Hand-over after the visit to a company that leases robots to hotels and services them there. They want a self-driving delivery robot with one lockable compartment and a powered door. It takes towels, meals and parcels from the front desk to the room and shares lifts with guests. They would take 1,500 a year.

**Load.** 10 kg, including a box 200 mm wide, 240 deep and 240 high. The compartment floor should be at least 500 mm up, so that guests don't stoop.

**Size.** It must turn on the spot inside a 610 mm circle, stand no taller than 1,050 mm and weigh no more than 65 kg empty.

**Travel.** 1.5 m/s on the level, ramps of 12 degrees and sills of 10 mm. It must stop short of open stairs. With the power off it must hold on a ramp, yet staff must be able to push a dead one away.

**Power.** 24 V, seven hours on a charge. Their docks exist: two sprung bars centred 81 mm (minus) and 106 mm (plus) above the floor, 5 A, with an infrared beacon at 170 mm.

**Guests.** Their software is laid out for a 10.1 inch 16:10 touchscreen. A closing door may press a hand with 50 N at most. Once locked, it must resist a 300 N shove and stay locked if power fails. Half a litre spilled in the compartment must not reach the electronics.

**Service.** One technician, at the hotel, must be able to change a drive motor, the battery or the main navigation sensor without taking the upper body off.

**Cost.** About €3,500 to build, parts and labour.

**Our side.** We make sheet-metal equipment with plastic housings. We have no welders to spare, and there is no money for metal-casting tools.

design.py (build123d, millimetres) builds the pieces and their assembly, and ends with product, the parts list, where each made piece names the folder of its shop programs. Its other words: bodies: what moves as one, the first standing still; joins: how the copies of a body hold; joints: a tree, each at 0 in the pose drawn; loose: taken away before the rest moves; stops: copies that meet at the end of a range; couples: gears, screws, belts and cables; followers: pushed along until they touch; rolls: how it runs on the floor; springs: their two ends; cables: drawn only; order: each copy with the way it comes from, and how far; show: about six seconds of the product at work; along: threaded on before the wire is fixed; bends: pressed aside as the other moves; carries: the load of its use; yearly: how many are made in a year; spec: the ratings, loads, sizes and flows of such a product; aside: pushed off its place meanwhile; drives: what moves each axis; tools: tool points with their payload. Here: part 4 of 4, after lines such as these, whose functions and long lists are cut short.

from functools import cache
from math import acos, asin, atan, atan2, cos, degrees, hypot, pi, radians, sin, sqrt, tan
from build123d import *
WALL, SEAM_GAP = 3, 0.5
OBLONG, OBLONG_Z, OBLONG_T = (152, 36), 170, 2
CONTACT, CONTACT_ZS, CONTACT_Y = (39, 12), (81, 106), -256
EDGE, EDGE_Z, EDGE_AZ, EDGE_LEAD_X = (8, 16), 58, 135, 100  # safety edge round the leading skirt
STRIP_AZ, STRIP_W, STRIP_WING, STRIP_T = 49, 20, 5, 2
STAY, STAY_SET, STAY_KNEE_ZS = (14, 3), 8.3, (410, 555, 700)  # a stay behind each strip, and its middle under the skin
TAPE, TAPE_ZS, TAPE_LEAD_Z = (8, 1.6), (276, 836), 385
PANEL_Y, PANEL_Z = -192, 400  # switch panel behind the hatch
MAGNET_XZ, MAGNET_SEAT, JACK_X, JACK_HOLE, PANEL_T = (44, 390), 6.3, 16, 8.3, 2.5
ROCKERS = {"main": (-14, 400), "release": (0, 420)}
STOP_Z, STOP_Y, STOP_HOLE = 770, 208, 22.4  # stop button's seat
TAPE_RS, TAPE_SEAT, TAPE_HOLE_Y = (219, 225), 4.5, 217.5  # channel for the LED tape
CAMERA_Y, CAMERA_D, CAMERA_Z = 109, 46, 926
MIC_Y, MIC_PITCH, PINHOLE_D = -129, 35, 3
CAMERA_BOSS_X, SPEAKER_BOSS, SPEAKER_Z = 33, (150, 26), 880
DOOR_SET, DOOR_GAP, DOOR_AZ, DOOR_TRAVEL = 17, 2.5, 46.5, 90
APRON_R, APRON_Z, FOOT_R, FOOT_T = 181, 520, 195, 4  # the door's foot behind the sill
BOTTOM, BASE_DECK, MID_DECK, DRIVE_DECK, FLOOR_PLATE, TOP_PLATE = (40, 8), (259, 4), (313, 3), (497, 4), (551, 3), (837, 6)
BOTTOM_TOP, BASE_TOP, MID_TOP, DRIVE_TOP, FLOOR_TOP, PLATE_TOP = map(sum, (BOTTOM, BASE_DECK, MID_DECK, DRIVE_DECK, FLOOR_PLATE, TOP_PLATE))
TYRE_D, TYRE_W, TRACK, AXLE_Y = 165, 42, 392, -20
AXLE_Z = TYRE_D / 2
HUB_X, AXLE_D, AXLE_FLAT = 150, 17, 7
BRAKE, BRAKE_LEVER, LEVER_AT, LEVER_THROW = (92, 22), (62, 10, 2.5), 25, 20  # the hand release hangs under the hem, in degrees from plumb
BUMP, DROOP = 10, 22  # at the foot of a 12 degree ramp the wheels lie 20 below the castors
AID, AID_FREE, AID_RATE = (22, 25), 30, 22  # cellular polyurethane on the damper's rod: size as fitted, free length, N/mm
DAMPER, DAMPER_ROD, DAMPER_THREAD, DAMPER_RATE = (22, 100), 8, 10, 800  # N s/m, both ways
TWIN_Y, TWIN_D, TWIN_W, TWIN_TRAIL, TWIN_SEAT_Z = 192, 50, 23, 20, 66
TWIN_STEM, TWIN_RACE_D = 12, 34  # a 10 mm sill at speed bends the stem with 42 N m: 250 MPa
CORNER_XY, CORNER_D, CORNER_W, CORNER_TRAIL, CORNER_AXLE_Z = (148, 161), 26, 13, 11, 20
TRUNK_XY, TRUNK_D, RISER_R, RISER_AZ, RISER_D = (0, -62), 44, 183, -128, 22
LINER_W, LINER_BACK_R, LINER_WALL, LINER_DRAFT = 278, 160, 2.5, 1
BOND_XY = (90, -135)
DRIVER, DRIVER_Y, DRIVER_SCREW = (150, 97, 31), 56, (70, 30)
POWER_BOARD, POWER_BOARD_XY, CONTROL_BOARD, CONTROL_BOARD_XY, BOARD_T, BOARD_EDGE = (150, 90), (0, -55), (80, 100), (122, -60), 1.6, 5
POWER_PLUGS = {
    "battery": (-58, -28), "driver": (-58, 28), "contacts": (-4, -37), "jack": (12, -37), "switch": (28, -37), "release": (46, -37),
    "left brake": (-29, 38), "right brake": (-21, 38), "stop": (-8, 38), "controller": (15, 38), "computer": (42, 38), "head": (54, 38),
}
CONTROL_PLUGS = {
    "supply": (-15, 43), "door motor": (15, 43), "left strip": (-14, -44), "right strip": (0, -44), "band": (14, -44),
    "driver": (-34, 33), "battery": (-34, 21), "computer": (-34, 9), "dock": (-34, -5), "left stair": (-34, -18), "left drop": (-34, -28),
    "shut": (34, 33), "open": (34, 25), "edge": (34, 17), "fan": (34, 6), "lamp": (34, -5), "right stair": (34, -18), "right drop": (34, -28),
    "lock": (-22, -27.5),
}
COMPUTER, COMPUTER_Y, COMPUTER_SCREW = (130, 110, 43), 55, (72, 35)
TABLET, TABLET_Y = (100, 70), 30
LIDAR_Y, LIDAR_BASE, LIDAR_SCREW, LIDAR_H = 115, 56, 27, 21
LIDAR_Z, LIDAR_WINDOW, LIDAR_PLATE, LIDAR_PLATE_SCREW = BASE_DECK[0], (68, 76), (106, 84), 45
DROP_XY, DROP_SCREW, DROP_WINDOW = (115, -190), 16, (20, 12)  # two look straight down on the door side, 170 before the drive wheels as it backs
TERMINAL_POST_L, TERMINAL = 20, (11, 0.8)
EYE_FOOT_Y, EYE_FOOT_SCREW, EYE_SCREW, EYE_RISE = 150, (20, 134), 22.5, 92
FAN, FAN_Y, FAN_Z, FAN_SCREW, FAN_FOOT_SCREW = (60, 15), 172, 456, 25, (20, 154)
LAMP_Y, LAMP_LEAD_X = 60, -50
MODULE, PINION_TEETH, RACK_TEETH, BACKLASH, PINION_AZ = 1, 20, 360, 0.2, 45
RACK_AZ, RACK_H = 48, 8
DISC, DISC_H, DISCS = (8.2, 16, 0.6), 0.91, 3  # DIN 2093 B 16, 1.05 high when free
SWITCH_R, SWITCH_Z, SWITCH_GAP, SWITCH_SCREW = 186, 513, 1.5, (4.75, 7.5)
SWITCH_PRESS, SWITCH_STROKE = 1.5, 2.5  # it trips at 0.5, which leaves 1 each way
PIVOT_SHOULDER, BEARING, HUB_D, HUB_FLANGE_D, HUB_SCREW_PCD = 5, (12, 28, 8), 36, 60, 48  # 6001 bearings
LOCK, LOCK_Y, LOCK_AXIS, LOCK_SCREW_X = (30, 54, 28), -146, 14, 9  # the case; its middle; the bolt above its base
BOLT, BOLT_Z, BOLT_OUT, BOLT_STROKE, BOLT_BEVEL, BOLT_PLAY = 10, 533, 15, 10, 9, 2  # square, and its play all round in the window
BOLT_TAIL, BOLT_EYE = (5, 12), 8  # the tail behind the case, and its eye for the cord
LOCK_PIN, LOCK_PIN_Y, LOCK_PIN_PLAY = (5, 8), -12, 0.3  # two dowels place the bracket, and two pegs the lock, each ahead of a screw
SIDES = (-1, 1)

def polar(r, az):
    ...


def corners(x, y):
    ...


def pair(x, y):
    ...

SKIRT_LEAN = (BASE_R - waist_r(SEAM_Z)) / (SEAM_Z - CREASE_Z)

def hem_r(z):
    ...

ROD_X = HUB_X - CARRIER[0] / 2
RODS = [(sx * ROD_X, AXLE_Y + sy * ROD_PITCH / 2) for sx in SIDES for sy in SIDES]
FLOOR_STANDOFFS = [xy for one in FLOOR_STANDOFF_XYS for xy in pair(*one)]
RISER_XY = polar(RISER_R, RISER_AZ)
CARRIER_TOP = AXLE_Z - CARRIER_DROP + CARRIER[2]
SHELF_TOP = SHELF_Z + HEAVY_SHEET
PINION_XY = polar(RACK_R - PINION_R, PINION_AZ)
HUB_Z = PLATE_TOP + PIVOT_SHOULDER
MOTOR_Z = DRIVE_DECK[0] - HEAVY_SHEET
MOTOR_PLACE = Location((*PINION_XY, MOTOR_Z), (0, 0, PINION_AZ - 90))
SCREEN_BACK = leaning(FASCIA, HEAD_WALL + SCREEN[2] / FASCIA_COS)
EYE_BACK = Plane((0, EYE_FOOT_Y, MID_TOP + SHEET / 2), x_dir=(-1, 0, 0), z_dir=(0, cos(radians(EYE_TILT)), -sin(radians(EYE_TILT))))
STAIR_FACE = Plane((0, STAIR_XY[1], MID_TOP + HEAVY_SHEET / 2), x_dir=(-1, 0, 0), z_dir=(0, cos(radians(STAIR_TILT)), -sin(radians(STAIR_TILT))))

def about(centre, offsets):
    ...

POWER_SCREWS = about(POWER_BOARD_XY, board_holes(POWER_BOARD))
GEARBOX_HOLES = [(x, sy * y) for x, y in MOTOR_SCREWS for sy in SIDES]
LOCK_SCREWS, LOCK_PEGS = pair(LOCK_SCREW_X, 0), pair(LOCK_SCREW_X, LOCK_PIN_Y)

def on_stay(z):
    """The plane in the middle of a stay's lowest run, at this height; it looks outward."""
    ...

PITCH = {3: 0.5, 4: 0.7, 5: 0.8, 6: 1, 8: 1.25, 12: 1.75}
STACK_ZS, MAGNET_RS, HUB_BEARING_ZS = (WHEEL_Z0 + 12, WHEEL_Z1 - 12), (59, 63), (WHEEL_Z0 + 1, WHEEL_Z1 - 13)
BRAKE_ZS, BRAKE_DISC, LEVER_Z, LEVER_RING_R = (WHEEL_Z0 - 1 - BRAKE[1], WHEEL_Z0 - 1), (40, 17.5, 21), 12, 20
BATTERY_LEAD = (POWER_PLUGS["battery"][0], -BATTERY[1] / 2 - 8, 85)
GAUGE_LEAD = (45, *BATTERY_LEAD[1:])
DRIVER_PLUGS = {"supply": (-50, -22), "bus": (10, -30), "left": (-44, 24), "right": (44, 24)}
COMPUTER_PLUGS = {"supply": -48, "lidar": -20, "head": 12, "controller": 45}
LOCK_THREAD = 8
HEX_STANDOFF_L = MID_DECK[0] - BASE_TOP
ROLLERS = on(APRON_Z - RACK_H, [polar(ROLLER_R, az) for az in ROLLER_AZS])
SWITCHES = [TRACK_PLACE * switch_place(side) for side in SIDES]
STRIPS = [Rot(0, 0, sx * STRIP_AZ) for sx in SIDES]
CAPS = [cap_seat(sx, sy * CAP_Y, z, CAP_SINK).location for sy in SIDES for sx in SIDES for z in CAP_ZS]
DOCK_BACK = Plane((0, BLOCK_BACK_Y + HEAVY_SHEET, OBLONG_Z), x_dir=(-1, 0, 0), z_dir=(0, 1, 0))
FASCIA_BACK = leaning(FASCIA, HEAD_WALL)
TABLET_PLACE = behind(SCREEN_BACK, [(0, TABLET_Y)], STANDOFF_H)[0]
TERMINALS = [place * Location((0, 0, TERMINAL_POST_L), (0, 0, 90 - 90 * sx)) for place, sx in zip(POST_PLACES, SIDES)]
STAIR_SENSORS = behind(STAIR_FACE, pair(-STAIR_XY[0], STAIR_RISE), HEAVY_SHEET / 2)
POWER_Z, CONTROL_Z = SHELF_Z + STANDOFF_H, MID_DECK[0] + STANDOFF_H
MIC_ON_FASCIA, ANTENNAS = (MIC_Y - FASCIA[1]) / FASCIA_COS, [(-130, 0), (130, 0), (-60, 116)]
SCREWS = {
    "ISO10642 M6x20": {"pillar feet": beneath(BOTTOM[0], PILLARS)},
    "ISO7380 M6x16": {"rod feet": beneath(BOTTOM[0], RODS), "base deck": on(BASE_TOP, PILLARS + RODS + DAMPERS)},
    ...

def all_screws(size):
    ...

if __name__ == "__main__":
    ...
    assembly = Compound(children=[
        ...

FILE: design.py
        *all_screws("ISO7380 M6x16"),  # Screw ISO7380 M6x16
        *all_screws("ISO7380 M5x20"),  # Screw ISO7380 M5x20
        *all_screws("ISO7380 M5x16"),  # Screw ISO7380 M5x16
        *all_screws("ISO7380 M5x12"),  # Screw ISO7380 M5x12
        *all_screws("ISO7380 M4x10"),  # Screw ISO7380 M4x10
        *all_screws("ISO7380 M4x6"),  # Screw ISO7380 M4x6
        *all_screws("ISO7380 M4x8"),  # Screw ISO7380 M4x8
        *all_screws("ISO7380 M4x20"),  # Screw ISO7380 M4x20
        *all_screws("ISO10642 M4x8"),  # Screw ISO10642 M4x8
        *all_screws("ISO10642 M4x16"),  # Screw ISO10642 M4x16
        *all_screws("ISO7045 M3x6"),  # Screw ISO7045 M3x6
        *all_screws("ISO7045 M3x8"),  # Screw ISO7045 M3x8
        *all_screws("ISO7045 M3x10"),  # Screw ISO7045 M3x10
        *all_screws("ISO7045 M3x20"),  # Screw ISO7045 M3x20
        *all_screws("ISO4026 M3x4"),  # Screw ISO4026 M3x4
        *all_screws("TAPPING 3.5x13"),  # Screw TAPPING 3.5x13
        *all_screws("TAPPING 2.9x9.5"),  # Screw TAPPING 2.9x9.5
        *all_screws("TAPPING 2.2x13"),  # Screw TAPPING 2.2x13
    ])


# ---------------------------------------------------------------- wiring
# Rails. 25.6 V, 20 Ah from the pack, 30 A blade fuse on the power board.
#   Safe rail, 24 V, behind a 3 A fuse of its own and one contact of the stop button: the relay's coil and both brakes. The button's second contact tells the controller.
#     Coil and brakes each return through a transistor that the controller must hold on (RUN, HOLD); its watchdog resets it, and both fall, if it hangs.
#     After a stop or a start it closes the relay only when told to on the screen, and opens the brakes only when the wheel driver reports that it holds.
#     It closes them on a driver's trip, a silent bus, a drop sensor or the safety edge, and whenever it stands. Before each trip it tries them against the motors.
#     While it is pressed, the release button drops the relay and opens the brakes, even with the main switch off; the stop button overrides it.
#     With no power at all, the lever on each brake frees its wheel.
#   Drive rail, 24 V 30 A: through the power board's relay to the wheel driver (7.5 A rated, 15 A peak a motor) and to the door's H-bridge (limited to 0.43 A).
#     The door lock's solenoid, 0.33 A while the door moves, shares the bridge's 2 A fuse. With the stop button in, the main switch off or a hung controller, the door stays locked.
#   Logic rail, 24 V 5 A, behind its own fuse and the main switch: both 12 V converters, and the control board with the fan, the lamp and the LED tapes.
#     The control board makes its own 5 V (2 A) and 3.3 V, and pulses fan and lamps to a mean of 24 V whatever the pack gives.
#   12 V 3 A: computer, which feeds lidar and depth camera by USB.
#   12 V 3 A: the head's interface board.
#   Charging, 29.2 V 5 A: contacts or socket, each through a 15 A diode, then a 7.5 A fuse, to the pack. The controller senses both, and doesn't drive with the cord in.
#   Two plugs of a board fit each other's sockets only where a swap does no harm.
#   The frame is bonded to the pack's minus by a lead with a screw of its own. The harness is tied to the posts; the ties are left off
# Wheel driver: both hub motors with their Hall sensors and encoders; CAN to the control board.
# Control board: door motor and its encoder, both end switches, door lock and its bolt switch, dock sensor, four drop sensors, safety edge; CAN to the pack's gauge; USB serial to the computer.
#   It opens the door only once the bolt is drawn, and sets off only once the door is shut and the bolt thrown.
#   It backs only onto its dock, at 0.1 m/s, watched by the dock sensor's range finder.
# Interface board: screen, head camera, microphones, both speakers, three antennas; Ethernet to the computer.
def lead(d, *points, finish="black rubber", hangs_to=None):
    """A cable along straight runs with round corners. If it hangs to another body, its last corner rides on that, and the one before is a free loop."""
    p, radius = [Vector(q) for q in points], 3.6 * d
    way = [(p[0], (p[1] - p[0]).normalized())]
    for a, b, c in zip(p, p[1:], p[2:]):
        u, v = (b - a).normalized(), (c - b).normalized()
        reach = radius * tan(radians(u.get_angle(v)) / 2)
        way += [(b - u * reach, u), (b + v * reach, v)] if reach > 0.5 else []
    way.append((p[-1], (p[-1] - p[-2]).normalized()))
    way = way[:-5] + way[-3:] if hangs_to else way
    bodies = ["frame"] * (len(way) - 3) + [hangs_to or "frame"] * 3
    return {"d": d, "finish": finish, "through": [[body, [round(x, 2) for x in at], [round(x, 3) for x in heading]] for body, (at, heading) in zip(bodies, way)]}


def power(plug, z=POWER_Z + 10):
    return (*about(POWER_BOARD_XY, [POWER_PLUGS[plug]])[0], z)


def control(plug, z=CONTROL_Z + 8):
    return (*about(CONTROL_BOARD_XY, [CONTROL_PLUGS[plug]])[0], z)


def driver(plug, z=SHELF_TOP + DRIVER[2]):
    return (*about((0, DRIVER_Y), [DRIVER_PLUGS[plug]])[0], z)


def computer(plug, out=0):
    return (COMPUTER_PLUGS[plug], COMPUTER_Y - COMPUTER[1] / 2 - 3 - out, MID_TOP + 22)


def trunk(column, row, z):
    """A place in the trunk through the two lower decks."""
    return (TRUNK_XY[0] + 7.5 * (column - 1.5), TRUNK_XY[1] + 7.5 * (row - 1), z)


def riser(place, z, r=5.6):
    """A place in the riser beside the liner."""
    return (*about(RISER_XY, [polar(r, 60 * place) if place else (0, 0)])[0], z)


def from_power(plug, column, row):
    return power(plug), power(plug, 200), trunk(column, row, 240)


def to_control(column, row, plug, z):
    return trunk(column, row, z), control(plug, z), control(plug)


def from_control(plug, z):
    return control(plug), control(plug, z)


def tablet(x, y, out=(0, 0)):
    """A socket at the interface board's edge, or a point so far before it."""
    return tuple((TABLET_PLACE * Pos(x + out[0], y + out[1], 5.5)).position)


def from_tablet(x, y, out):
    return tablet(x, y), tablet(x, y, out)


def under_fascia(x, y, depth):
    return tuple(FASCIA_BACK.from_local_coords((x, y, -depth)))


LEAD_Z, MOTOR_LEAD, BRAKE_LEAD = 222, (98, 80), (92, 70)
BONDED_SCREW = POWER_SCREWS[2]
BATTERY_OUT = (BATTERY_LEAD[0], BATTERY_LEAD[1], BOTTOM_TOP + BATTERY_LEAD[2])
GAUGE_OUT = (*GAUGE_LEAD[:2], BOTTOM_TOP + GAUGE_LEAD[2])
TERMINAL_TAILS = [[tuple((terminal * Pos(x, 0, 2.2)).position) for x in (TERMINAL[0] - 4, 24)] for terminal in TERMINALS]
STAIR_TAILS = [[tuple((sensor * Pos(0, 0, z)).position) for z in (16, 40)] for sensor in STAIR_SENSORS]
TAPE_TAILS = [[tuple((strip * on_stay(TAPE_LEAD_Z).location * Pos(0, 0, z)).position) for z in (-25, STAY[1] / 2)] for strip in STRIPS]
EYE_PLUG = tuple(EYE_BACK.from_local_coords((-45, EYE_RISE, 13)))
MOTOR_PLUG = tuple((MOTOR_PLACE * Pos(-68, 0, -24)).position)
SWITCH_TAILS = [[tuple((switch * Pos(0, y, 3.2)).position) for y in (-13.5, -28)] for switch in SWITCHES]
LOCK_TAIL = [(-BOLT, LOCK_Y + LOCK[1] / 2 + out, BOLT_Z) for out in (0, 30)]
CORD_KNOT, CORD_END = (FLOOR_STANDOFFS[-1][0] - 4, FLOOR_STANDOFFS[-1][1], BOLT_Z), (0, LOCK_Y + LOCK[1] / 2 + BOLT_TAIL[1], BOLT_Z)
SWITCH_LEAD_Z, HEAD_LEAD_Z = SWITCH_Z + 3.2, 872
RED, GREY = "red rubber", "grey rubber"
CABLES = [
    lead(7, BATTERY_OUT, (BATTERY_OUT[0], -146, BATTERY_OUT[2]), (BATTERY_OUT[0], -146, 214), power("battery", 214), power("battery", POWER_Z + 17), finish=RED),
    lead(7, power("driver", POWER_Z + 17), power("driver", LEAD_Z), driver("supply", LEAD_Z), driver("supply"), finish=RED),
    *[
        lead(6.5, driver(side), driver(side, LEAD_Z), (x, y, LEAD_Z), (x, y, AXLE_Z), (x, AXLE_Y + 1.1, AXLE_Z), (sx * (HUB_X + STACK_ZS[0]), AXLE_Y + 1.1, AXLE_Z), hangs_to=f"{side} carrier")
        for side, sx, (x, y) in zip(("left", "right"), SIDES, pair(*MOTOR_LEAD))
    ],
    *[
        lead(2, power(f"{side} brake"), power(f"{side} brake", 200), (sx * 30, 0, 200), (x, y, 200), (x, y, AXLE_Z), (x, AXLE_Y - 3.3, AXLE_Z), (sx * (HUB_X + LEVER_Z / 2), AXLE_Y - 3.3, AXLE_Z), hangs_to=f"{side} carrier")
        for side, sx, (x, y) in zip(("left", "right"), SIDES, pair(*BRAKE_LEAD))
    ],
    *[
        lead(3, *tail, (tail[1][0], -135, z), (tail[1][0], -135, 200), (power("contacts")[0] + sx * 2, power("contacts")[1], 200), (power("contacts")[0] + sx * 2, *power("contacts")[1:]), finish=colour)
        for sx, tail, z, colour in zip(SIDES, TERMINAL_TAILS, CONTACT_ZS, ("black rubber", RED))
    ],
    lead(2.5, (*BONDED_SCREW, POWER_Z + BOARD_T + 2.4), (*BONDED_SCREW, 190), (*BOND_XY, 190), (*BOND_XY, BOTTOM_TOP + 2.2), finish="green rubber"),
    *[
        lead(4, *from_power(plug, column, 0), trunk(column, 0, z), (x, -150, z), (x, PANEL_Y + 17, z))
        for plug, column, (x, z) in zip(("switch", "release"), (1, 3), ROCKERS.values())
    ],
    lead(4, *from_power("jack", 2, 0), trunk(2, 0, PANEL_Z), (JACK_X, -150, PANEL_Z), (JACK_X, PANEL_Y + 13, PANEL_Z)),
    lead(4, *from_power("stop", 0, 1), trunk(0, 1, 420), riser(3, 420), riser(3, STOP_Z), (-70, STOP_Y - 28, STOP_Z), (-10, STOP_Y - 28, STOP_Z)),
    lead(5, *from_power("controller", 2, 2), *to_control(2, 2, "supply", 392)),
    lead(4, *from_power("computer", 0, 2), trunk(0, 2, MID_TOP + 22), computer("supply", 22), computer("supply")),
    lead(4, *from_power("head", 0, 0), trunk(0, 0, 410), riser(0, 410), riser(0, 890), *from_tablet(-50, -8, (-35, 0))[::-1]),
    lead(3.5, driver("bus"), driver("bus", 212), trunk(3, 2, 232), *to_control(3, 2, "driver", 372), finish=GREY),
    lead(3, GAUGE_OUT, (GAUGE_OUT[0], -140, GAUGE_OUT[2]), (GAUGE_OUT[0], -140, 244), trunk(3, 1, 244), *to_control(3, 1, "battery", 367), finish=GREY),
    lead(3, (0, DOCK_BACK.origin.Y + 13, OBLONG_Z), (0, -160, OBLONG_Z), (0, -160, 244), trunk(1.5, -1, 244), *to_control(1.5, -1, "dock", 358), finish=GREY),
    *[
        lead(3, (x, y, BOTTOM_TOP + 16), (x, y, 236), trunk(1.5 + sx, -1, 236), *to_control(1.5 + sx, -1, f"{side} drop", z), finish=GREY)
        for side, sx, (x, y), z in zip(("left", "right"), SIDES, pair(*DROP_XY), (352, 346))
    ],
    *[lead(3, *tail, (0.8 * tail[1][0], -15, z), *from_control(f"{side} stair", z)[::-1], finish=GREY) for side, tail, z in zip(("left", "right"), STAIR_TAILS, (380, 378))],
    lead(3, (EDGE_LEAD_X, sqrt(hem_r(EDGE_Z) ** 2 - EDGE_LEAD_X**2), EDGE_Z), (EDGE_LEAD_X, 185, EDGE_Z), (EDGE_LEAD_X, 185, 244), (70, 60, 244), trunk(2, 1, 244), *to_control(2, 1, "edge", 398), finish=GREY),
    lead(3.5, (-16, LIDAR_Y - 36, LIDAR_Z + 9), (-20, 10, LIDAR_Z + 9), trunk(1, 2, 285), trunk(1, 2, MID_TOP + 22), computer("lidar", 20), computer("lidar"), finish=GREY),
    lead(4, EYE_PLUG, (68, *EYE_PLUG[1:]), (50, 132, 390), (50, 132, MID_TOP + 22), (50, COMPUTER_Y + COMPUTER[1] / 2 + 3, MID_TOP + 22), finish=GREY),
    lead(3.5, computer("controller"), computer("controller", 30), (COMPUTER_PLUGS["controller"], control("computer")[1], 366), *from_control("computer", 366)[::-1], finish=GREY),
    lead(4.5, computer("head"), computer("head", 25), (*computer("head", 25)[:2], 432), riser(5, 432), riser(5, 888), *from_tablet(-50, 16, (-40, 0))[::-1], finish="blue rubber"),
    lead(4.5, *from_control("door motor", 420), (*MOTOR_PLUG[:2], 420), MOTOR_PLUG),
    lead(2.5, *from_control("shut", 446), (60, -25, 446), riser(1, 446), riser(1, SWITCH_LEAD_Z), (-132, 70, SWITCH_LEAD_Z), (-132, -70, SWITCH_LEAD_Z), *SWITCH_TAILS[0][::-1], finish=GREY),
    lead(2.5, *from_control("open", 451), (60, -25, 451), riser(2, 451), riser(2, SWITCH_LEAD_Z), (-60, 165, SWITCH_LEAD_Z), (70, 165, SWITCH_LEAD_Z), *SWITCH_TAILS[1][::-1], finish=GREY),
    lead(3, *from_control("lock", 441), (20, -90, 441), (-90, 60, 468), riser(1.5, 468, 7.5), riser(1.5, BOLT_Z, 7.5), *LOCK_TAIL[::-1]),
    lead(1.5, CORD_KNOT, (20, 60, DRIVE_TOP + 12), (0, CORD_END[1] + 25, BOLT_Z), CORD_END, finish="red plastic", hangs_to="lock bolt"),  # the lock's release cord, tied slack to a rear standoff
    lead(2.5, *from_control("fan", 438), (70, FAN_Y + FAN[1] / 2, 438), (FAN[0] / 2, FAN_Y + FAN[1] / 2, 438)),
    lead(2.5, *from_control("lamp", 456), riser(6, 456), riser(6, 858), (LAMP_LEAD_X, LAMP_Y, 858), (LAMP_LEAD_X, LAMP_Y, PLATE_TOP + 2)),
    lead(2.5, *from_control("band", 461), riser(4, 461), riser(4, HEAD_LEAD_Z), (0, TAPE_RS[0] + 1, HEAD_LEAD_Z), (0, TAPE_RS[0] + 1, 887)),
    *[lead(2.5, *from_control(f"{side} strip", tail[0][2]), *tail) for side, tail in zip(("left", "right"), TAPE_TAILS)],
    lead(1, *from_tablet(50, 0, (22, 0)), tuple(SCREEN_BACK.from_local_coords((72, TABLET_Y))), finish="orange plastic"),
    lead(2.5, *from_tablet(0, -35, (0, -22)), (0, CAMERA_Y, 903), (0, CAMERA_Y, CAMERA_Z - 6)),
    lead(2, *from_tablet(0, 35, (0, 14)), (0, -80, HEAD_LEAD_Z), (0, MIC_Y + 3, HEAD_LEAD_Z), under_fascia(0, MIC_ON_FASCIA, 4)),
    *[lead(2, *from_tablet(sx * 10, 35, (0, 16)), (sx * 120, -8, 874), (sx * (SPEAKER_BOSS[0] + 10), -8, 874), finish=RED) for sx in SIDES],
    *[lead(1.2, *from_tablet(*socket, out), under_fascia(x, y, 28), under_fascia(x, y, 1)) for (x, y), socket, out in zip(ANTENNAS, ((-50, 10), (50, 12), (-10, -35)), ((-12, 0), (12, 0), (0, -12)))],
]


# ---------------------------------------------------------------- the product
def copies(name, *numbers):
    return [f"{name}-{k}" for k in numbers]


def first(name, count=1):
    return copies(name, *range(1, count + 1))


def ones(*names):
    return [f"{name}-1" for name in names]


def screws(job):
    size, jobs = next((size, jobs) for size, jobs in SCREWS.items() if job in jobs)
    before = sum(len(jobs[other]) for other in list(jobs)[: list(jobs).index(job)])
    return copies(f"Screw {size}", *range(before + 1, before + len(jobs[job]) + 1))


def made(material, finish, *names):
    return {name: {"folder": name.lower().replace(" ", "_"), "material": material, "finish": finish} for name in names}


def bought(what, finish, grams, material="ABS", **more):
    return {"bought": what, "finish": finish, "grams": grams, "material": material, **more}


def thread(male, d, start, end, pitch=None):
    return {"male": male, "d": d, "pitch": pitch or PITCH[d], "from": list(start), "to": list(end)}


def put(names, way=(0, 0, 1), travel=40):
    return {"put": [names] if isinstance(names, str) else names, "from": list(way), "travel": travel}


def drive_in(job, travel=25):
    """The steps that put in a job's screws, each along its own axis."""
    places = next(jobs[job] for jobs in SCREWS.values() if job in jobs)
    ways = [tuple(round(v, 4) + 0 for v in place.z_axis.direction) for place in places]
    return [put([name for name, own in zip(screws(job), ways) if own == way], way, travel) for way in dict.fromkeys(ways)]


def group(name, base, *steps):
    return {"group": name, "steps": [{"put": [base] if isinstance(base, str) else base}, *steps]}


def hinge(name, parent, at, axis, **more):
    return {"name": name, "type": "hinge", "on": parent, "moves": name, "at": list(at), "axis": list(axis), **more}


UP, DOWN, FORE, AFT, LEFT, RIGHT = (0, 0, 1), (0, 0, -1), (0, -1, 0), (0, 1, 0), (-1, 0, 0), (1, 0, 0)
OFF_FASCIA = tuple(-FASCIA_BACK.z_dir)
WHITE, HEAD_GREY, FRAME_BLACK, STEEL, ZINC = "#f4f4f4 plastic", "#a4a4a4 plastic", "black paint", "steel C45", "zinc steel"
HUB_MOTOR = "6.5 inch brushless hub motor 24 V 130 W 7 N m with Hall sensors, 4096-count encoder and spring-applied brake 8 N m with hand release, 18 W to open, 3 W to hold"
DAMPER_UNIT = f"hydraulic damper {DAMPER[0]} mm, stroke 50, {DAMPER_RATE} N s/m both ways, M6 ends"
TWIN_CASTOR, CORNER_CASTOR = "twin-wheel swivel castor 50 mm with ball race, M12 stem, 100 kg", "swivel castor 26 mm, M6 stem"
DOOR_MOTOR = "370 worm gear motor 24 V 8 W 75:1 110 rpm with Hall encoder"
DOOR_LOCK = f"solenoid bolt lock 24 V 8 W, 25% duty, spring-locked, bevelled {BOLT} x {BOLT} bolt, stroke {BOLT_STROKE}, holds 600 N, with bolt position switch and release cord"
LIDAR, ROLLER, END_SWITCH = "time-of-flight lidar with its own brushless motor, 5 V 2.5 W", "acetal-tyred ball-bearing roller 13 x 5 on an M4 stud", "microswitch 5 V 0.1 A with a plunger of 2.5 mm travel"
STOP_BUTTON = "emergency stop button 22 mm, twist release, two NC contacts 24 V 3 A"
WHEELS = list(zip(("left", "right"), SIDES, (1, 2)))
ENDS = list(zip(("door side", "travel side"), SIDES, (1, 2)))
CORNER_UNITS = list(enumerate(corners(*CORNER_XY), 1))
END_SWITCHES = list(zip(("shut switch", "open switch"), SWITCHES, ([SWITCH_PRESS - SWITCH_STROKE, SWITCH_PRESS], [-SWITCH_STROKE, 0]), (1, 2)))

def wheel_unit(side, sx, k):
    rods = (2 * k - 1, 2 * k)
    return [
        group(
            f"{side} wheel unit", f"Wheel carrier-{k}",
            put(copies("Guide bush", *rods), DOWN), put(copies("Guide bush", *(n + 4 for n in rods))),
            put(f"Spring aid-{k}", UP, 60), put([f"Damper rod-{k}", f"Damper body-{k}"], UP, 70),
            put(copies("Rod buffer", *(n + 4 for n in rods))), put(copies("Guide rod", *rods), UP, 170), put(copies("Rod buffer", *rods), DOWN),
        ),
        put(f"@{side} wheel unit", UP, 280),
    ]


def hub_motor(side, sx, k):
    """It goes in from below, and comes out the same way in service."""
    return [put([f"{name}-{k}" for name in ("Hub axle", "Hub stator", "Hub brake", "Brake lever", "Hub rotor", "Tyre")], DOWN, 170), put(f"Axle cap-{k}", DOWN, 60), *drive_in(f"{side} hub", 60)]


def castor_unit(end, sy, k):
    return [
        group(f"{end} castor", f"Castor bridge-{k}", put([f"Twin castor {part}-{k}" for part in ("stem", "body", "wheels")], DOWN), put(f"Castor nut-{k}")),
        put(f"@{end} castor", UP, 280), *drive_in(f"{end} castor"),
    ]


def battery_stop(end, sy, k):
    return [group(f"{end} stop", f"Battery stop-{k}", put(f"Battery pad-{k}", (0, -sy, 0))), put(f"@{end} stop", (0, sy, 0), 140), *drive_in(f"{end} stop")]


def flank_unit(side, sx, k):
    name = side.capitalize()
    return [group(f"{side} flank", f"{name} flank-1", put(f"{name} inset-1", (sx, 0, 0))), put(f"@{side} flank", (sx, 0, 0), 150), *drive_in(f"{side} lug")]


product = {
    "name": "Hotel delivery robot",
    "yearly": 1500,
    "pieces": {
        **made("ABS", WHITE, "Front skirt", "Rear skirt", "Door face shell", "Hatch", "Left flank", "Right flank", "Travel face shell", "Door", "Liner"),
        **made("ABS", "#e9e9e9 plastic", "Left inset", "Right inset"),
        **made("ABS", "#b8b8b8 plastic", "Slot tray"),
        **made("ABS", HEAD_GREY, "Head cover", "Door crown"),
        **made("PC", WHITE, "Dock window"),
        **made("PC", "#8fdcd8 plastic", "Light strip"),
        **made("TPU", "#d6d6d6 plastic", "Light band"),
        **made("ABS", "#d2d2d2 plastic", "Screw cap"),
        **made("acetal (POM)", "black plastic", "Rack", "Door track", "Contact block"),
        **made("mild steel S235", FRAME_BLACK, "Bottom plate", "Base deck", "Mid deck", "Drive deck", "Battery stop", "Battery bridge"),
        **made("aluminium 5052-H32", "white paint", "Top plate"),
        **made("mild steel S235", ZINC, "Castor bridge", "Contact bracket", "Skirt bracket", "Camera bracket", "Fan bracket", "Cover rail", "Motor plate", "Axle cap", "Lidar plate", "Stair bracket", "Strip stay"),
        **made("aluminium 5052-H32", "aluminium", "Floor plate", "Door carrier", "Screen bracket"),
        **made("aluminium 6063-T6", "aluminium", "Lower post", "Upper post"),
        **made("aluminium 6061-T6", "aluminium", "Wheel carrier", "Door hub"),
        **made("free-cutting steel 11SMnPb30", ZINC, "Pillar"),
        **made("stainless steel 303", "stainless steel", "Guide rod", "Pivot pin", "Clutch hub"),
        **made("spring steel", ZINC, "Spring"),
        **made("brass C360", "brass", "Pinion"),
        **made("brass C360", "nickel", "Charging contact"),
        **made("FR4", "green", "Power board", "Control board"),
        **made("mild steel S235", ZINC, "Lock bracket"),
        "Hub axle": bought(HUB_MOTOR, "steel", 230, STEEL),
        "Hub brake": bought(HUB_MOTOR, ZINC, 850, STEEL),
        "Brake lever": bought(HUB_MOTOR, "red paint", 30, STEEL),
        "Hub stator": bought(HUB_MOTOR, "copper", 1450, "electrical steel M400-50A"),
        "Hub rotor": bought(HUB_MOTOR, FRAME_BLACK, 1000, "aluminium A380"),
        "Tyre": bought(HUB_MOTOR, "black rubber", 300, "rubber NR"),
        "Twin castor stem": bought(TWIN_CASTOR, ZINC, 50, STEEL, threads=[thread(True, TWIN_STEM, (0, 0, TWIN_SEAT_Z), (0, 0, TWIN_SEAT_Z + 20))]),
        "Twin castor body": bought(TWIN_CASTOR, FRAME_BLACK, 100, STEEL),
        "Twin castor wheels": bought(TWIN_CASTOR, "black plastic", 95, "PA6"),
        "Corner castor stem": bought(CORNER_CASTOR, ZINC, 8, STEEL, threads=[thread(True, 6, (0, 0, BOTTOM[0]), (0, 0, BOTTOM_TOP))]),
        "Corner castor fork": bought(CORNER_CASTOR, FRAME_BLACK, 18, STEEL),
        "Corner castor wheel": bought(CORNER_CASTOR, "black plastic", 8, "PA6"),
        "Castor nut": {"bought": "ISO7040 M12"},
        "Clutch nut": {"bought": "ISO7040 M8"},
        "Disc spring": bought("disc spring DIN 2093 B 16 x 8.2 x 0.6, 1.05 high when free", "blackened steel", 0.7, "spring steel"),
        "Sensor nut": {"bought": "ISO10511 M3"},
        "Guide bush": bought("sintered bronze bush 12 x 16 x 20", "bronze", 12, "sintered bronze"),
        "Rod buffer": bought("rubber washer 11 x 18 x 6", "black rubber", 1, "rubber NBR"),
        "Spring aid": bought(f"cellular polyurethane spring {DAMPER_ROD} x {AID[0]} x {AID_FREE}, {AID_RATE} N/mm", "#d8c080 foam", 5, "foam"),
        "Damper body": bought(DAMPER_UNIT, FRAME_BLACK, 130, STEEL, threads=[thread(False, 6, (0, 0, DAMPER[1]), (0, 0, DAMPER[1] - 14))]),
        "Damper rod": bought(DAMPER_UNIT, "chrome", 40, STEEL, threads=[thread(True, 6, (0, 0, 0), (0, 0, -DAMPER_THREAD))]),
        "Battery": bought("LiFePO4 battery pack 25.6 V 20 Ah 512 Wh, 40 A, with protection board, thermistor and CAN fuel gauge", "#2a5fae plastic", 5000),
        "Battery pad": bought("self-adhesive foam pad 140 x 34 x 9", "black foam", 5, "foam"),
        "Wheel driver": bought("dual hub motor servo driver 24 V, 15 A a channel, CAN", FRAME_BLACK, 430, "aluminium 6063-T6"),
        "Computer": bought("fanless navigation computer 12 V 15 W", FRAME_BLACK, 850, "aluminium 6063-T6"),
        "Interface board": bought("Android board 12 V 5 W with wireless LAN, 4G, lift radio and amplifier", "green", 90, "FR4"),
        "Screen": bought("10.1 inch touchscreen 1920 x 1200, 4 W, with adhesive foam gasket", "#18181a plastic", 420, "glass"),
        "Head camera": bought("camera module 5 V 1 W with infrared lamps", "black plastic", 25),
        "Depth camera": bought("colour and depth camera, USB 5 V 3 W", "black plastic", 75, "aluminium 6063-T6", threads=[thread(False, 3, (x, 0, 0), (x, 0, 6)) for x, _ in pair(EYE_SCREW, 0)]),
        "Lidar base": bought(LIDAR, "black plastic", 120),
        "Lidar rotor": bought(LIDAR, "black plastic", 60),
        "Drop sensor": bought("time-of-flight distance sensor 5 V 30 mA, 2 m, 100 Hz, 3.3 V pulse output", "black plastic", 5),
        "Dock sensor": bought("three-eye infrared dock receiver with a range finder, 5 V 40 mA, 3.3 V outputs", "black plastic", 12),
        "Safety edge": bought("self-adhesive safety edge 16 x 8, 400 long, switch with an 8k2 end resistor", "#d2d2d2 rubber", 45, "rubber EPDM"),
        "Terminal post": bought("hexagon standoff M3 x 20, male and female", "nickel", 4, "brass C360", threads=[thread(True, 3, (0, 0, 0), (0, 0, -6)), thread(False, 3, (0, 0, TERMINAL_POST_L), (0, 0, TERMINAL_POST_L - 9))]),
        "Ring terminal": bought("ring terminal DIN 46234 M3, 2.5 mm2", "tin", 0.6, "copper"),
        "Speaker": bought("box speaker 8 ohm 3 W", "black plastic", 35),
        "Microphone array": bought("four-microphone line array 5 V, 35 mm pitch, with adhesive gasket", "green", 12, "FR4"),
        "Antenna": bought("self-adhesive antenna", "black plastic", 1, "FR4"),
        "Fan": bought("fan 60 x 15, 24 V 1.5 W", "black plastic", 35, "PBT-GF30"),
        "Compartment lamp": bought("self-adhesive LED bar 24 V 1.5 W", "white plastic", 10, "PC"),
        "Strip LED tape": bought("self-adhesive LED tape 8 mm, 24 V 2.5 W, polyurethane coated", "white plastic", 12, "TPU"),
        "Band LED tape": bought("self-adhesive LED tape 5 mm, 24 V 4 W, polyurethane coated", "white plastic", 12, "TPU"),
        "Door motor": bought(DOOR_MOTOR, "steel", 170, "zinc", threads=[thread(False, 3, (x, y, 0), (x, y, -8)) for x, y in GEARBOX_HOLES]),
        "Door motor shaft": bought(DOOR_MOTOR, "steel", 20, STEEL),
        "Door lock": bought(DOOR_LOCK, ZINC, 130, STEEL, threads=[thread(False, 4, (x, y, 0), (x, y, LOCK_THREAD)) for x, y in LOCK_SCREWS]),
        "Lock bolt": bought(DOOR_LOCK, "nickel", 35, STEEL),
        "Lock dowel": {"bought": f"ISO2338 {LOCK_PIN[0]}x{LOCK_PIN[1]}"},
        "Roller stud": bought(ROLLER, "steel", 2, STEEL, threads=[thread(True, 4, (0, 0, 0), (0, 0, RACK_H))]),
        "Roller": bought(ROLLER, "white plastic", 2, "acetal (POM)"),
        "End switch": bought(END_SWITCH, "black plastic", 2, "PBT-GF30"),
        "Switch plunger": bought(END_SWITCH, "red plastic", 0.1, "acetal (POM)"),
        "Door buffer": bought("screw-on rubber buffer 13 x 7", "black rubber", 1, "rubber NBR"),
        "Door brush": bought("self-adhesive pile strip 3 x 3", "black felt", 2, "felt"),
        **{name: bought("self-adhesive pile strip 9 x 3.5", "black felt", 3, "felt") for name in ("Lip brush", "Sill brush")},
        "Stop button": bought(STOP_BUTTON, "red plastic", 45, "PA6", threads=[thread(True, 22, (0, 0, 0), (0, 0, -14), 1)]),
        "Stop button nut": bought("panel nut M22 x 1", "black plastic", 3, "PA6", threads=[thread(False, 22, (0, 0, 0), (0, 0, 6), 1)]),
        "Main switch": {"bought": "SWITCH rocker"},
        "Release switch": bought("momentary changeover rocker switch 19 x 13 with spring return, 24 V 3 A", "black plastic", 5, "PA6"),
        "Charging socket": {"bought": "JACK 5.5x2.1"},
        "Socket nut": {"bought": "ISO4035 M8x1"},
        "Magnet": {"bought": "MAGNET 6x3"},
        "Base bush": bought("snap-in cable bush for a 44 mm hole in 4 mm plate", "black plastic", 3, "PA6"),
        "Deck bush": bought("snap-in cable bush for a 44 mm hole in 3 mm plate", "black plastic", 3, "PA6"),
        "Riser bush": bought("snap-in cable bush for a 22 mm hole in 4 mm plate", "black plastic", 1, "PA6"),
        "Top bush": bought("snap-in cable bush for a 22 mm hole in 6 mm plate", "black plastic", 1, "PA6"),
        "Hex standoff": bought("hexagon standoff M4 x 50, male and female", "nickel", 22, "brass C360", threads=[thread(True, 4, (0, 0, 0), (0, 0, -6)), thread(False, 4, (0, 0, HEX_STANDOFF_L), (0, 0, HEX_STANDOFF_L - 12))]),
        "Board standoff": {"bought": "STANDOFF M3x8"},
        "Door insert": {"bought": "INSERT M3x4"},
        "Pivot bearing inner ring": {"bought": "BEARING 6001"},
        "Pivot bearing outer ring": {"bought": "BEARING 6001"},
        "Pivot washer": bought("large washer DIN 9021 M5", ZINC, 1.5, STEEL),
        **{f"Screw {size}": {"bought": size} for size in SCREWS},
    },
    "bodies": {
        "frame": ones("Bottom plate"),
        **{
            f"{side} carrier": [
                *[f"{name}-{k}" for name in ("Wheel carrier", "Axle cap", "Hub axle", "Hub stator", "Hub brake", "Damper rod", "Spring aid")],
                *copies("Guide bush", 2 * k - 1, 2 * k, 2 * k + 3, 2 * k + 4), *screws(f"{side} hub"),
            ]
            for side, _, k in WHEELS
        },
        **{f"{side} brake lever": [f"Brake lever-{k}"] for side, _, k in WHEELS},
        **{f"{side} wheel": [f"Hub rotor-{k}", f"Tyre-{k}"] for side, _, k in WHEELS},
        **{f"{end} swivel": [f"Twin castor body-{k}"] for end, _, k in ENDS},
        **{f"{end} castor": [f"Twin castor wheels-{k}"] for end, _, k in ENDS},
        **{f"corner swivel {k}": [f"Corner castor fork-{k}"] for k, _ in CORNER_UNITS},
        **{f"corner wheel {k}": [f"Corner castor wheel-{k}"] for k, _ in CORNER_UNITS},
        "door": [
            *ones("Door", "Door crown", "Door carrier", "Door hub", "Rack"), *first("Pivot bearing outer ring", 2), *first("Door insert", 4), *first("Roller stud", 3),
            *screws("door hub"), *screws("crown"), *screws("rack"),
        ],
        "door pinion": [*ones("Pinion", "Clutch hub", "Clutch nut", "Door motor shaft"), *first("Disc spring", DISCS), *screws("pinion")],
        "lock bolt": ones("Lock bolt"),
        **{f"roller {k}": [f"Roller-{k}"] for k in (1, 2, 3)},
        **{name: [f"Switch plunger-{k}"] for name, _, _, k in END_SWITCHES},
        "lidar": ones("Lidar rotor"),
        "hatch": ["Hatch-1", *copies("Magnet", 3, 4)],
    },
    "joins": [
        *[[f"Guide bush-{n}", f"Wheel carrier-{(n - 1) % 4 // 2 + 1}", "press"] for n in range(1, 9)],
        *[[f"Rod buffer-{n}", f"Guide rod-{(n - 1) % 4 + 1}", "press"] for n in range(1, 9)],
        *[[f"Board standoff-{n + 1}", ("Battery bridge-1", "Mid deck-1", "Screen bracket-1")[n // 4], "press"] for n in range(12)],  # they clinch themselves into the sheet
        *[[bush, deck, "snap"] for bush, deck in zip(ones("Base bush", "Deck bush", "Riser bush", "Top bush"), ones("Base deck", "Mid deck", "Drive deck", "Top plate"))],
        *[[name, "Door hub-1", "press"] for name in first("Pivot bearing outer ring", 2)],
        *[[name, "Door-1", "press"] for name in first("Door insert", 4)],  # knurled, and melted in
        *[[name, "Drive deck-1", "press"] for name in first("Lock dowel", 2)],
        ["Light band-1", "Head cover-1", "press"],
        *[[name, "Door face shell-1", "snap"] for name in ones("Main switch", "Release switch")],
        *[[f"Screw cap-{n + 1}", ("Front skirt-1", "Rear skirt-1")[n // 6], "glue"] for n in range(12)],
        *[[f"Battery pad-{k}", f"Battery stop-{k}", "glue"] for k in (1, 2)],
        *[
            [name, host + "-1", "glue"]
            for host, names in {
                "Top plate": ones("Compartment lamp"),
                "Door": ones("Door crown"),
                "Door face shell": first("Light strip", 2) + first("Door brush", 2) + ones("Sill brush") + first("Magnet", 2),
                "Liner": ones("Lip brush"),
                "Rear skirt": ones("Safety edge"),
                "Hatch": copies("Magnet", 3, 4),
                "Left flank": ones("Left inset"),
                "Right flank": ones("Right inset"),
                "Front skirt": ones("Dock window"),
                "Head cover": ones("Screen", "Microphone array", "Band LED tape") + first("Antenna", 3),
            }.items()
            for name in names
        ],
        *[[f"Strip LED tape-{k}", f"Strip stay-{k}", "glue"] for k in (1, 2)],
    ],
    "joints": [
        # A wheel drops below the castors only where the floor falls away, as at a ramp's foot.
        *[{"name": f"{side} suspension", "type": "slide", "on": "frame", "moves": f"{side} carrier", "at": [sx * ROD_X, AXLE_Y, AXLE_Z], "axis": UP, "range": [-DROOP, BUMP]} for side, sx, _ in WHEELS],
        *[hinge(f"{side} wheel", f"{side} carrier", (sx * TRACK / 2, AXLE_Y, AXLE_Z), RIGHT) for side, sx, _ in WHEELS],
        *[hinge(f"{side} brake lever", f"{side} carrier", (sx * (HUB_X + LEVER_Z), AXLE_Y, AXLE_Z), (sx, 0, 0), range=[0, LEVER_THROW], holds_by=[f"Hub brake-{k}", f"Brake lever-{k}"]) for side, sx, k in WHEELS],
        *[hinge(f"{end} swivel", "frame", (0, sy * TWIN_Y, TWIN_SEAT_Z - 8), UP) for end, sy, _ in ENDS],
        *[hinge(f"{end} castor", f"{end} swivel", (0, sy * TWIN_Y - TWIN_TRAIL, TWIN_D / 2), RIGHT) for end, sy, _ in ENDS],
        *[hinge(f"corner swivel {k}", "frame", (x, y, BOTTOM[0] - 3), UP) for k, (x, y) in CORNER_UNITS],
        *[hinge(f"corner wheel {k}", f"corner swivel {k}", (x, y - CORNER_TRAIL, CORNER_AXLE_Z), RIGHT) for k, (x, y) in CORNER_UNITS],
        {"name": "lock bolt", "type": "slide", "on": "frame", "moves": "lock bolt", "at": [0, LOCK_Y - LOCK[1] / 4, BOLT_Z], "axis": AFT, "range": [0, BOLT_STROKE]},
        hinge("door", "frame", (0, 0, HUB_Z + BEARING[2]), UP, range=[0, DOOR_TRAVEL], after={"lock bolt": BOLT_STROKE}, holds_by=ones("Door motor", "Door motor shaft")),
        hinge("door pinion", "frame", (*PINION_XY, MOTOR_Z), UP),
        *[hinge(f"roller {k}", "door", place.position - (0, 0, 4.5), UP) for k, place in enumerate(ROLLERS, 1)],
        *[{"name": name, "type": "slide", "on": "frame", "moves": name, "at": list(place.position + (0, 0, 3.2)), "axis": list(place.y_axis.direction), "range": stroke} for name, place, stroke, _ in END_SWITCHES],
        hinge("lidar", "frame", (0, LIDAR_Y, LIDAR_Z + LIDAR_H), UP),
        {"name": "hatch", "type": "slide", "on": "frame", "moves": "hatch", "at": [0, PANEL_Y, PANEL_Z], "axis": FORE, "range": [0, 40], "loose": True},  # two pairs of magnets hold it
    ],
    "stops": [
        *[{"joint": f"{side} suspension", "at": at, "between": [f"Wheel carrier-{k}", f"Rod buffer-{2 * k + row}"]} for side, _, k in WHEELS for at, row in ((-DROOP, 0), (BUMP, 4))],
        *[{"joint": f"{side} brake lever", "at": at, "between": [f"Brake lever-{k}", f"Hub brake-{k}"]} for side, _, k in WHEELS for at in (0, LEVER_THROW)],
        *[{"joint": "lock bolt", "at": at, "between": ones("Lock bolt", "Door lock")} for at in (0, BOLT_STROKE)],
        {"joint": "door", "at": 0, "between": ["Roller-1", "Door buffer-1"]},
        {"joint": "door", "at": DOOR_TRAVEL, "between": ["Roller-3", "Door buffer-2"]},
    ],
    "couples": [{"follows": "door pinion", "drive": "door", "ratio": RACK_TEETH / PINION_TEETH, "between": ["Pinion-1", "Rack-1"]}],
    "followers": [{"joint": name, "between": [f"Switch plunger-{k}", "Rack-1"], "toward": 1} for name, _, _, k in END_SWITCHES],
    "springs": [
        {"copy": f"Spring-{n}", "from": ["left carrier" if x < 0 else "right carrier", [x, y, CARRIER_TOP]], "to": ["frame", [x, y, BASE_DECK[0]]]} for n, (x, y) in enumerate(RODS, 1)
    ],
    "bends": [[f"Spring aid-{k}", f"Damper body-{k}"] for _, _, k in WHEELS],
    "drives": [
        *[{"joint": f"{side} wheel", "by": [f"Hub stator-{k}", f"Hub rotor-{k}"], "rated": 7, "peak": 14, "speed": 1080, "brake": True} for side, _, k in WHEELS],
        {"joint": "door", "by": ["Door motor-1", "Door motor shaft-1"], "rated": 4.5, "peak": 6, "speed": 36, "brake": False},  # 0.28 N m at the pinion, 18:1; the worm locks itself, up to the clutch's 8 N m
        {"joint": "lock bolt", "by": ["Door lock-1", "Lock bolt-1"], "rated": 4, "peak": 4, "speed": 100, "brake": False},  # the solenoid's pull at the start of its stroke
        {"joint": "lidar", "by": ["Lidar base-1", "Lidar rotor-1"], "rated": 0.005, "peak": 0.01, "speed": 3600, "brake": False},
    ],
    "rolls": {"along": AFT, "wheels": [*[[f"{side} wheel", f"Tyre-{k}"] for side, _, k in WHEELS], *[[f"{end} castor", f"Twin castor wheels-{k}"] for end, _, k in ENDS]]},
    "tools": [{"on": "Liner-1", "at": [0, 0, FLOOR_TOP + WALL], "payload_kg": 10}],
    "carries": [{"on": ["Liner-1"], "newtons": 98}],
    "cables": CABLES,
    "order": [
        {"put": ["Bottom plate-1"]},
        put(first("Pillar", 4)), *drive_in("pillar feet"),
        *[put([f"Corner castor {part}-{k}" for part in ("stem", "fork", "wheel")], DOWN) for k, _ in CORNER_UNITS],
        *battery_stop(*ENDS[0]), *castor_unit(*ENDS[0]), *drive_in("bond"),
        put(first("Drop sensor", 2)), *drive_in("drop sensors"),
        group(
            "contacts", "Contact block-1",
            put(first("Charging contact", 2), FORE), *drive_in("contacts"), put("Contact bracket-1", AFT), *drive_in("contact block"),
            put(first("Terminal post", 2), AFT), put(first("Ring terminal", 2), AFT), *drive_in("terminals"),
            put("Dock sensor-1", AFT), *drive_in("dock sensor"), put(first("Sensor nut", 2), FORE),
        ),
        put("@contacts", UP, 200), *drive_in("contact bracket"),
        group("battery bridge", "Battery bridge-1", put(first("Board standoff", 4), DOWN)), put("@battery bridge", UP, 220), *drive_in("battery bridge"),
        put("Wheel driver-1", UP, 110), *drive_in("driver"), put("Power board-1", UP, 100), *drive_in("power board"),
        put("Battery-1", AFT, 380), *battery_stop(*ENDS[1]), *castor_unit(*ENDS[1]),
        *[step for wheel in WHEELS for step in wheel_unit(*wheel)], *drive_in("rod feet"), put(first("Spring", 4), UP, 160),
        group("base deck", "Base deck-1", put("Base bush-1"), put(first("Lower post", 4)), *drive_in("lower feet"), put(first("Skirt bracket", 2), DOWN), *drive_in("skirt brackets")),
        put("@base deck", UP, 200), *drive_in("base deck"),
        *[step for wheel in WHEELS for step in hub_motor(*wheel)],
        put("Slot tray-1", UP, 250), *drive_in("slot tray"), put(first("Hex standoff", 4), UP, 60),
        group("mid deck", "Mid deck-1", put(copies("Board standoff", 5, 6, 7, 8), DOWN), put("Deck bush-1"), put("Cover rail-1"), *drive_in("lower rail")),
        put("@mid deck", UP, 200), *drive_in("mid deck"),
        group("depth camera", "Camera bracket-1", put("Depth camera-1", tuple(EYE_BACK.z_dir)), *drive_in("depth camera")), put("@depth camera", UP, 190), *drive_in("camera bracket"),
        group("stair sensors", first("Stair bracket", 2), put(copies("Drop sensor", 3, 4), tuple(-STAIR_FACE.z_dir)), *drive_in("stair sensors")), put("@stair sensors", UP, 190), *drive_in("stair brackets"),
        put("Computer-1", UP, 190), *drive_in("computer"), put("Control board-1", UP, 190), *drive_in("control board"),
        group(
            "door drive", "Drive deck-1",
            put(first("Lock dowel", 2)), put("Riser bush-1"), put("Door track-1"), *drive_in("track"), put(first("Door buffer", 2)), *drive_in("door buffers"),
            *[put([f"End switch-{k}", f"Switch plunger-{k}"]) for k in (1, 2)], *drive_in("end switches"),
            group(
                "door motor", "Motor plate-1",
                put(ones("Door motor", "Door motor shaft"), DOWN), *drive_in("door motor"), put("Clutch hub-1"), *drive_in("pinion"),
                put("Pinion-1"), *[put(name) for name in first("Disc spring", DISCS)], put("Clutch nut-1"),
            ),
            {"put": ["@door motor"], "path": [[*polar(-4, PINION_AZ), 0], [0, 0, -50]]}, *drive_in("motor plate"),
            put("Fan bracket-1", DOWN), *drive_in("fan bracket"), put("Fan-1", AFT), *drive_in("fan"),
            put(first("Upper post", 4)), *drive_in("upper feet"),
        ),
        put("@door drive", UP, 100), *drive_in("drive deck"),
        group("door lock", "Lock bracket-1", put(ones("Door lock", "Lock bolt")), *drive_in("door lock")), put("@door lock"), *drive_in("lock bracket"),
        put(copies("Hex standoff", 5, 6, 7, 8), UP, 60), put("Floor plate-1", UP, 300), put("Liner-1", UP, 300), *drive_in("liner"), put("Lip brush-1", FORE),
        group("top plate", "Top plate-1", put("Top bush-1"), put("Pivot pin-1"), *drive_in("pivot foot"), put("Compartment lamp-1", DOWN), put("Cover rail-2", DOWN), *drive_in("upper rail")),
        put("@top plate"), *drive_in("top plate"),
        group(
            "door", "Door-1",
            put(first("Door insert", 4), DOWN), put("Rack-1", DOWN), *drive_in("rack"), *[put([f"Roller stud-{k}", f"Roller-{k}"], DOWN) for k in (1, 2, 3)],
            put("Door crown-1"), put("Door carrier-1"), *drive_in("crown"), put("Door hub-1", DOWN), *drive_in("door hub"),
            *[put([f"Pivot bearing inner ring-{k}", f"Pivot bearing outer ring-{k}"], DOWN) for k in (2, 1)],
        ),
        {"put": ["@door"], "path": [[0, 0, 2 * BEARING[2] + 2], [0, -280, 0]], "aside": {"Lock bolt-1": [0, BOLT_STROKE, 0]}}, put("Pivot washer-1"), *drive_in("pivot top"),
        *[put(f"{name}-{k}", (*polar(1, sx * STRIP_AZ), 0)) for _, sx, k in WHEELS for name in ("Strip stay", "Strip LED tape")], *drive_in("stay feet"), *drive_in("stay heads"),
        group(
            "door face", "Door face shell-1",
            *[put(f"{name}-{k}", (*polar(-1, sx * STRIP_AZ), 0), 20) for _, sx, k in WHEELS for name in ("Light strip", "Door brush")], put("Sill brush-1", AFT),
            put(first("Magnet", 2), FORE), put(ones("Main switch", "Release switch"), FORE), put("Charging socket-1", FORE), put("Socket nut-1", AFT),
        ),
        put("@door face", FORE, 150), *drive_in("door face"),
        *[step for side in WHEELS for step in flank_unit(*side)],
        *drive_in("shell tabs"),
        group(
            "head", "Head cover-1",
            put(["Microphone array-1", *first("Antenna", 3)], OFF_FASCIA), put("Head camera-1", DOWN, 100), *drive_in("head camera"), put(first("Speaker", 2), DOWN, 60), *drive_in("speakers"),
            put("Screen-1", OFF_FASCIA, 100),
            group("screen bracket", "Screen bracket-1", put(copies("Board standoff", 9, 10, 11, 12), tuple(FASCIA_BACK.z_dir))), put("@screen bracket", DOWN, 100), *drive_in("screen"),
            put("Interface board-1", OFF_FASCIA, 80), *drive_in("interface board"),
        ),
        put("@head", UP, 80), *drive_in("head", 70), put("Band LED tape-1", UP, 80), put("Light band-1", UP, 80),
        group("travel face", "Travel face shell-1", put("Stop button-1", AFT, 50), put("Stop button nut-1", FORE, 50)), put("@travel face", AFT, 120), *drive_in("travel face"),
        group("front skirt", "Front skirt-1", put("Dock window-1", FORE)), put("@front skirt", FORE, 270), *drive_in("front skirt"),
        group("lidar", "Lidar plate-1", put(ones("Lidar base", "Lidar rotor")), *drive_in("lidar")), {"put": ["@lidar"], "path": [[0, 0, -50], [0, 200, 0]]}, *drive_in("lidar plate"),
        group("rear skirt", "Rear skirt-1", put("Safety edge-1", AFT)), put("@rear skirt", AFT, 270), *drive_in("rear skirt"),
        *[put([f"Screw cap-{n}" for n, cap in enumerate(CAPS, 1) if sx * cap.position.X > 0], (sx, 0, SKIRT_LEAN), 15) for sx in SIDES],
        group("hatch", "Hatch-1", put(copies("Magnet", 3, 4), AFT)), put("@hatch", FORE),
    ],
    "show": [
        {"move": {"roll": 400, "lidar": 1440}, "seconds": 2},
        {"move": {"lock bolt": BOLT_STROKE}, "seconds": 0.2},
        {"move": {"door": DOOR_TRAVEL}, "seconds": 2},
        {"light": True, "seconds": 0.5},
        {"move": {"door": 0}, "seconds": 2},
        {"move": {"lock bolt": 0}, "seconds": 0.2},
        {"move": {"roll": 0, "lidar": 2880}, "seconds": 1.5},
    ],
    "spec": {
        "size": [500, 500, 950], "grams": 55000, "volts": 24, "watts": 61, "run_hours": 7,
        "loads": [
            {"on": "Castor bridge-2", "newtons": 1000, "way": [0, -0.8, 0.6], "at": [0, TWIN_Y - TWIN_TRAIL, TWIN_D / 2]},  # a 10 mm sill at speed, through the castor's axle
            {"on": "Charging contact-2", "newtons": 200, "way": AFT, "at": [0, CONTACT_Y, CONTACT_ZS[1]]},  # the wheels push it onto its dock
            {"on": "Liner-1", "newtons": 150, "way": DOWN, "at": [0, -LINER_BACK_R, FLOOR_TOP + WALL]},  # a guest leans on the floor's edge
            {"on": "Lock bolt-1", "newtons": 320, "way": RIGHT, "at": [-BOLT / 2, -APRON_R - WALL / 2, BOLT_Z]},  # a stranger shoves the locked door round with 300 N
        ],
    },
}
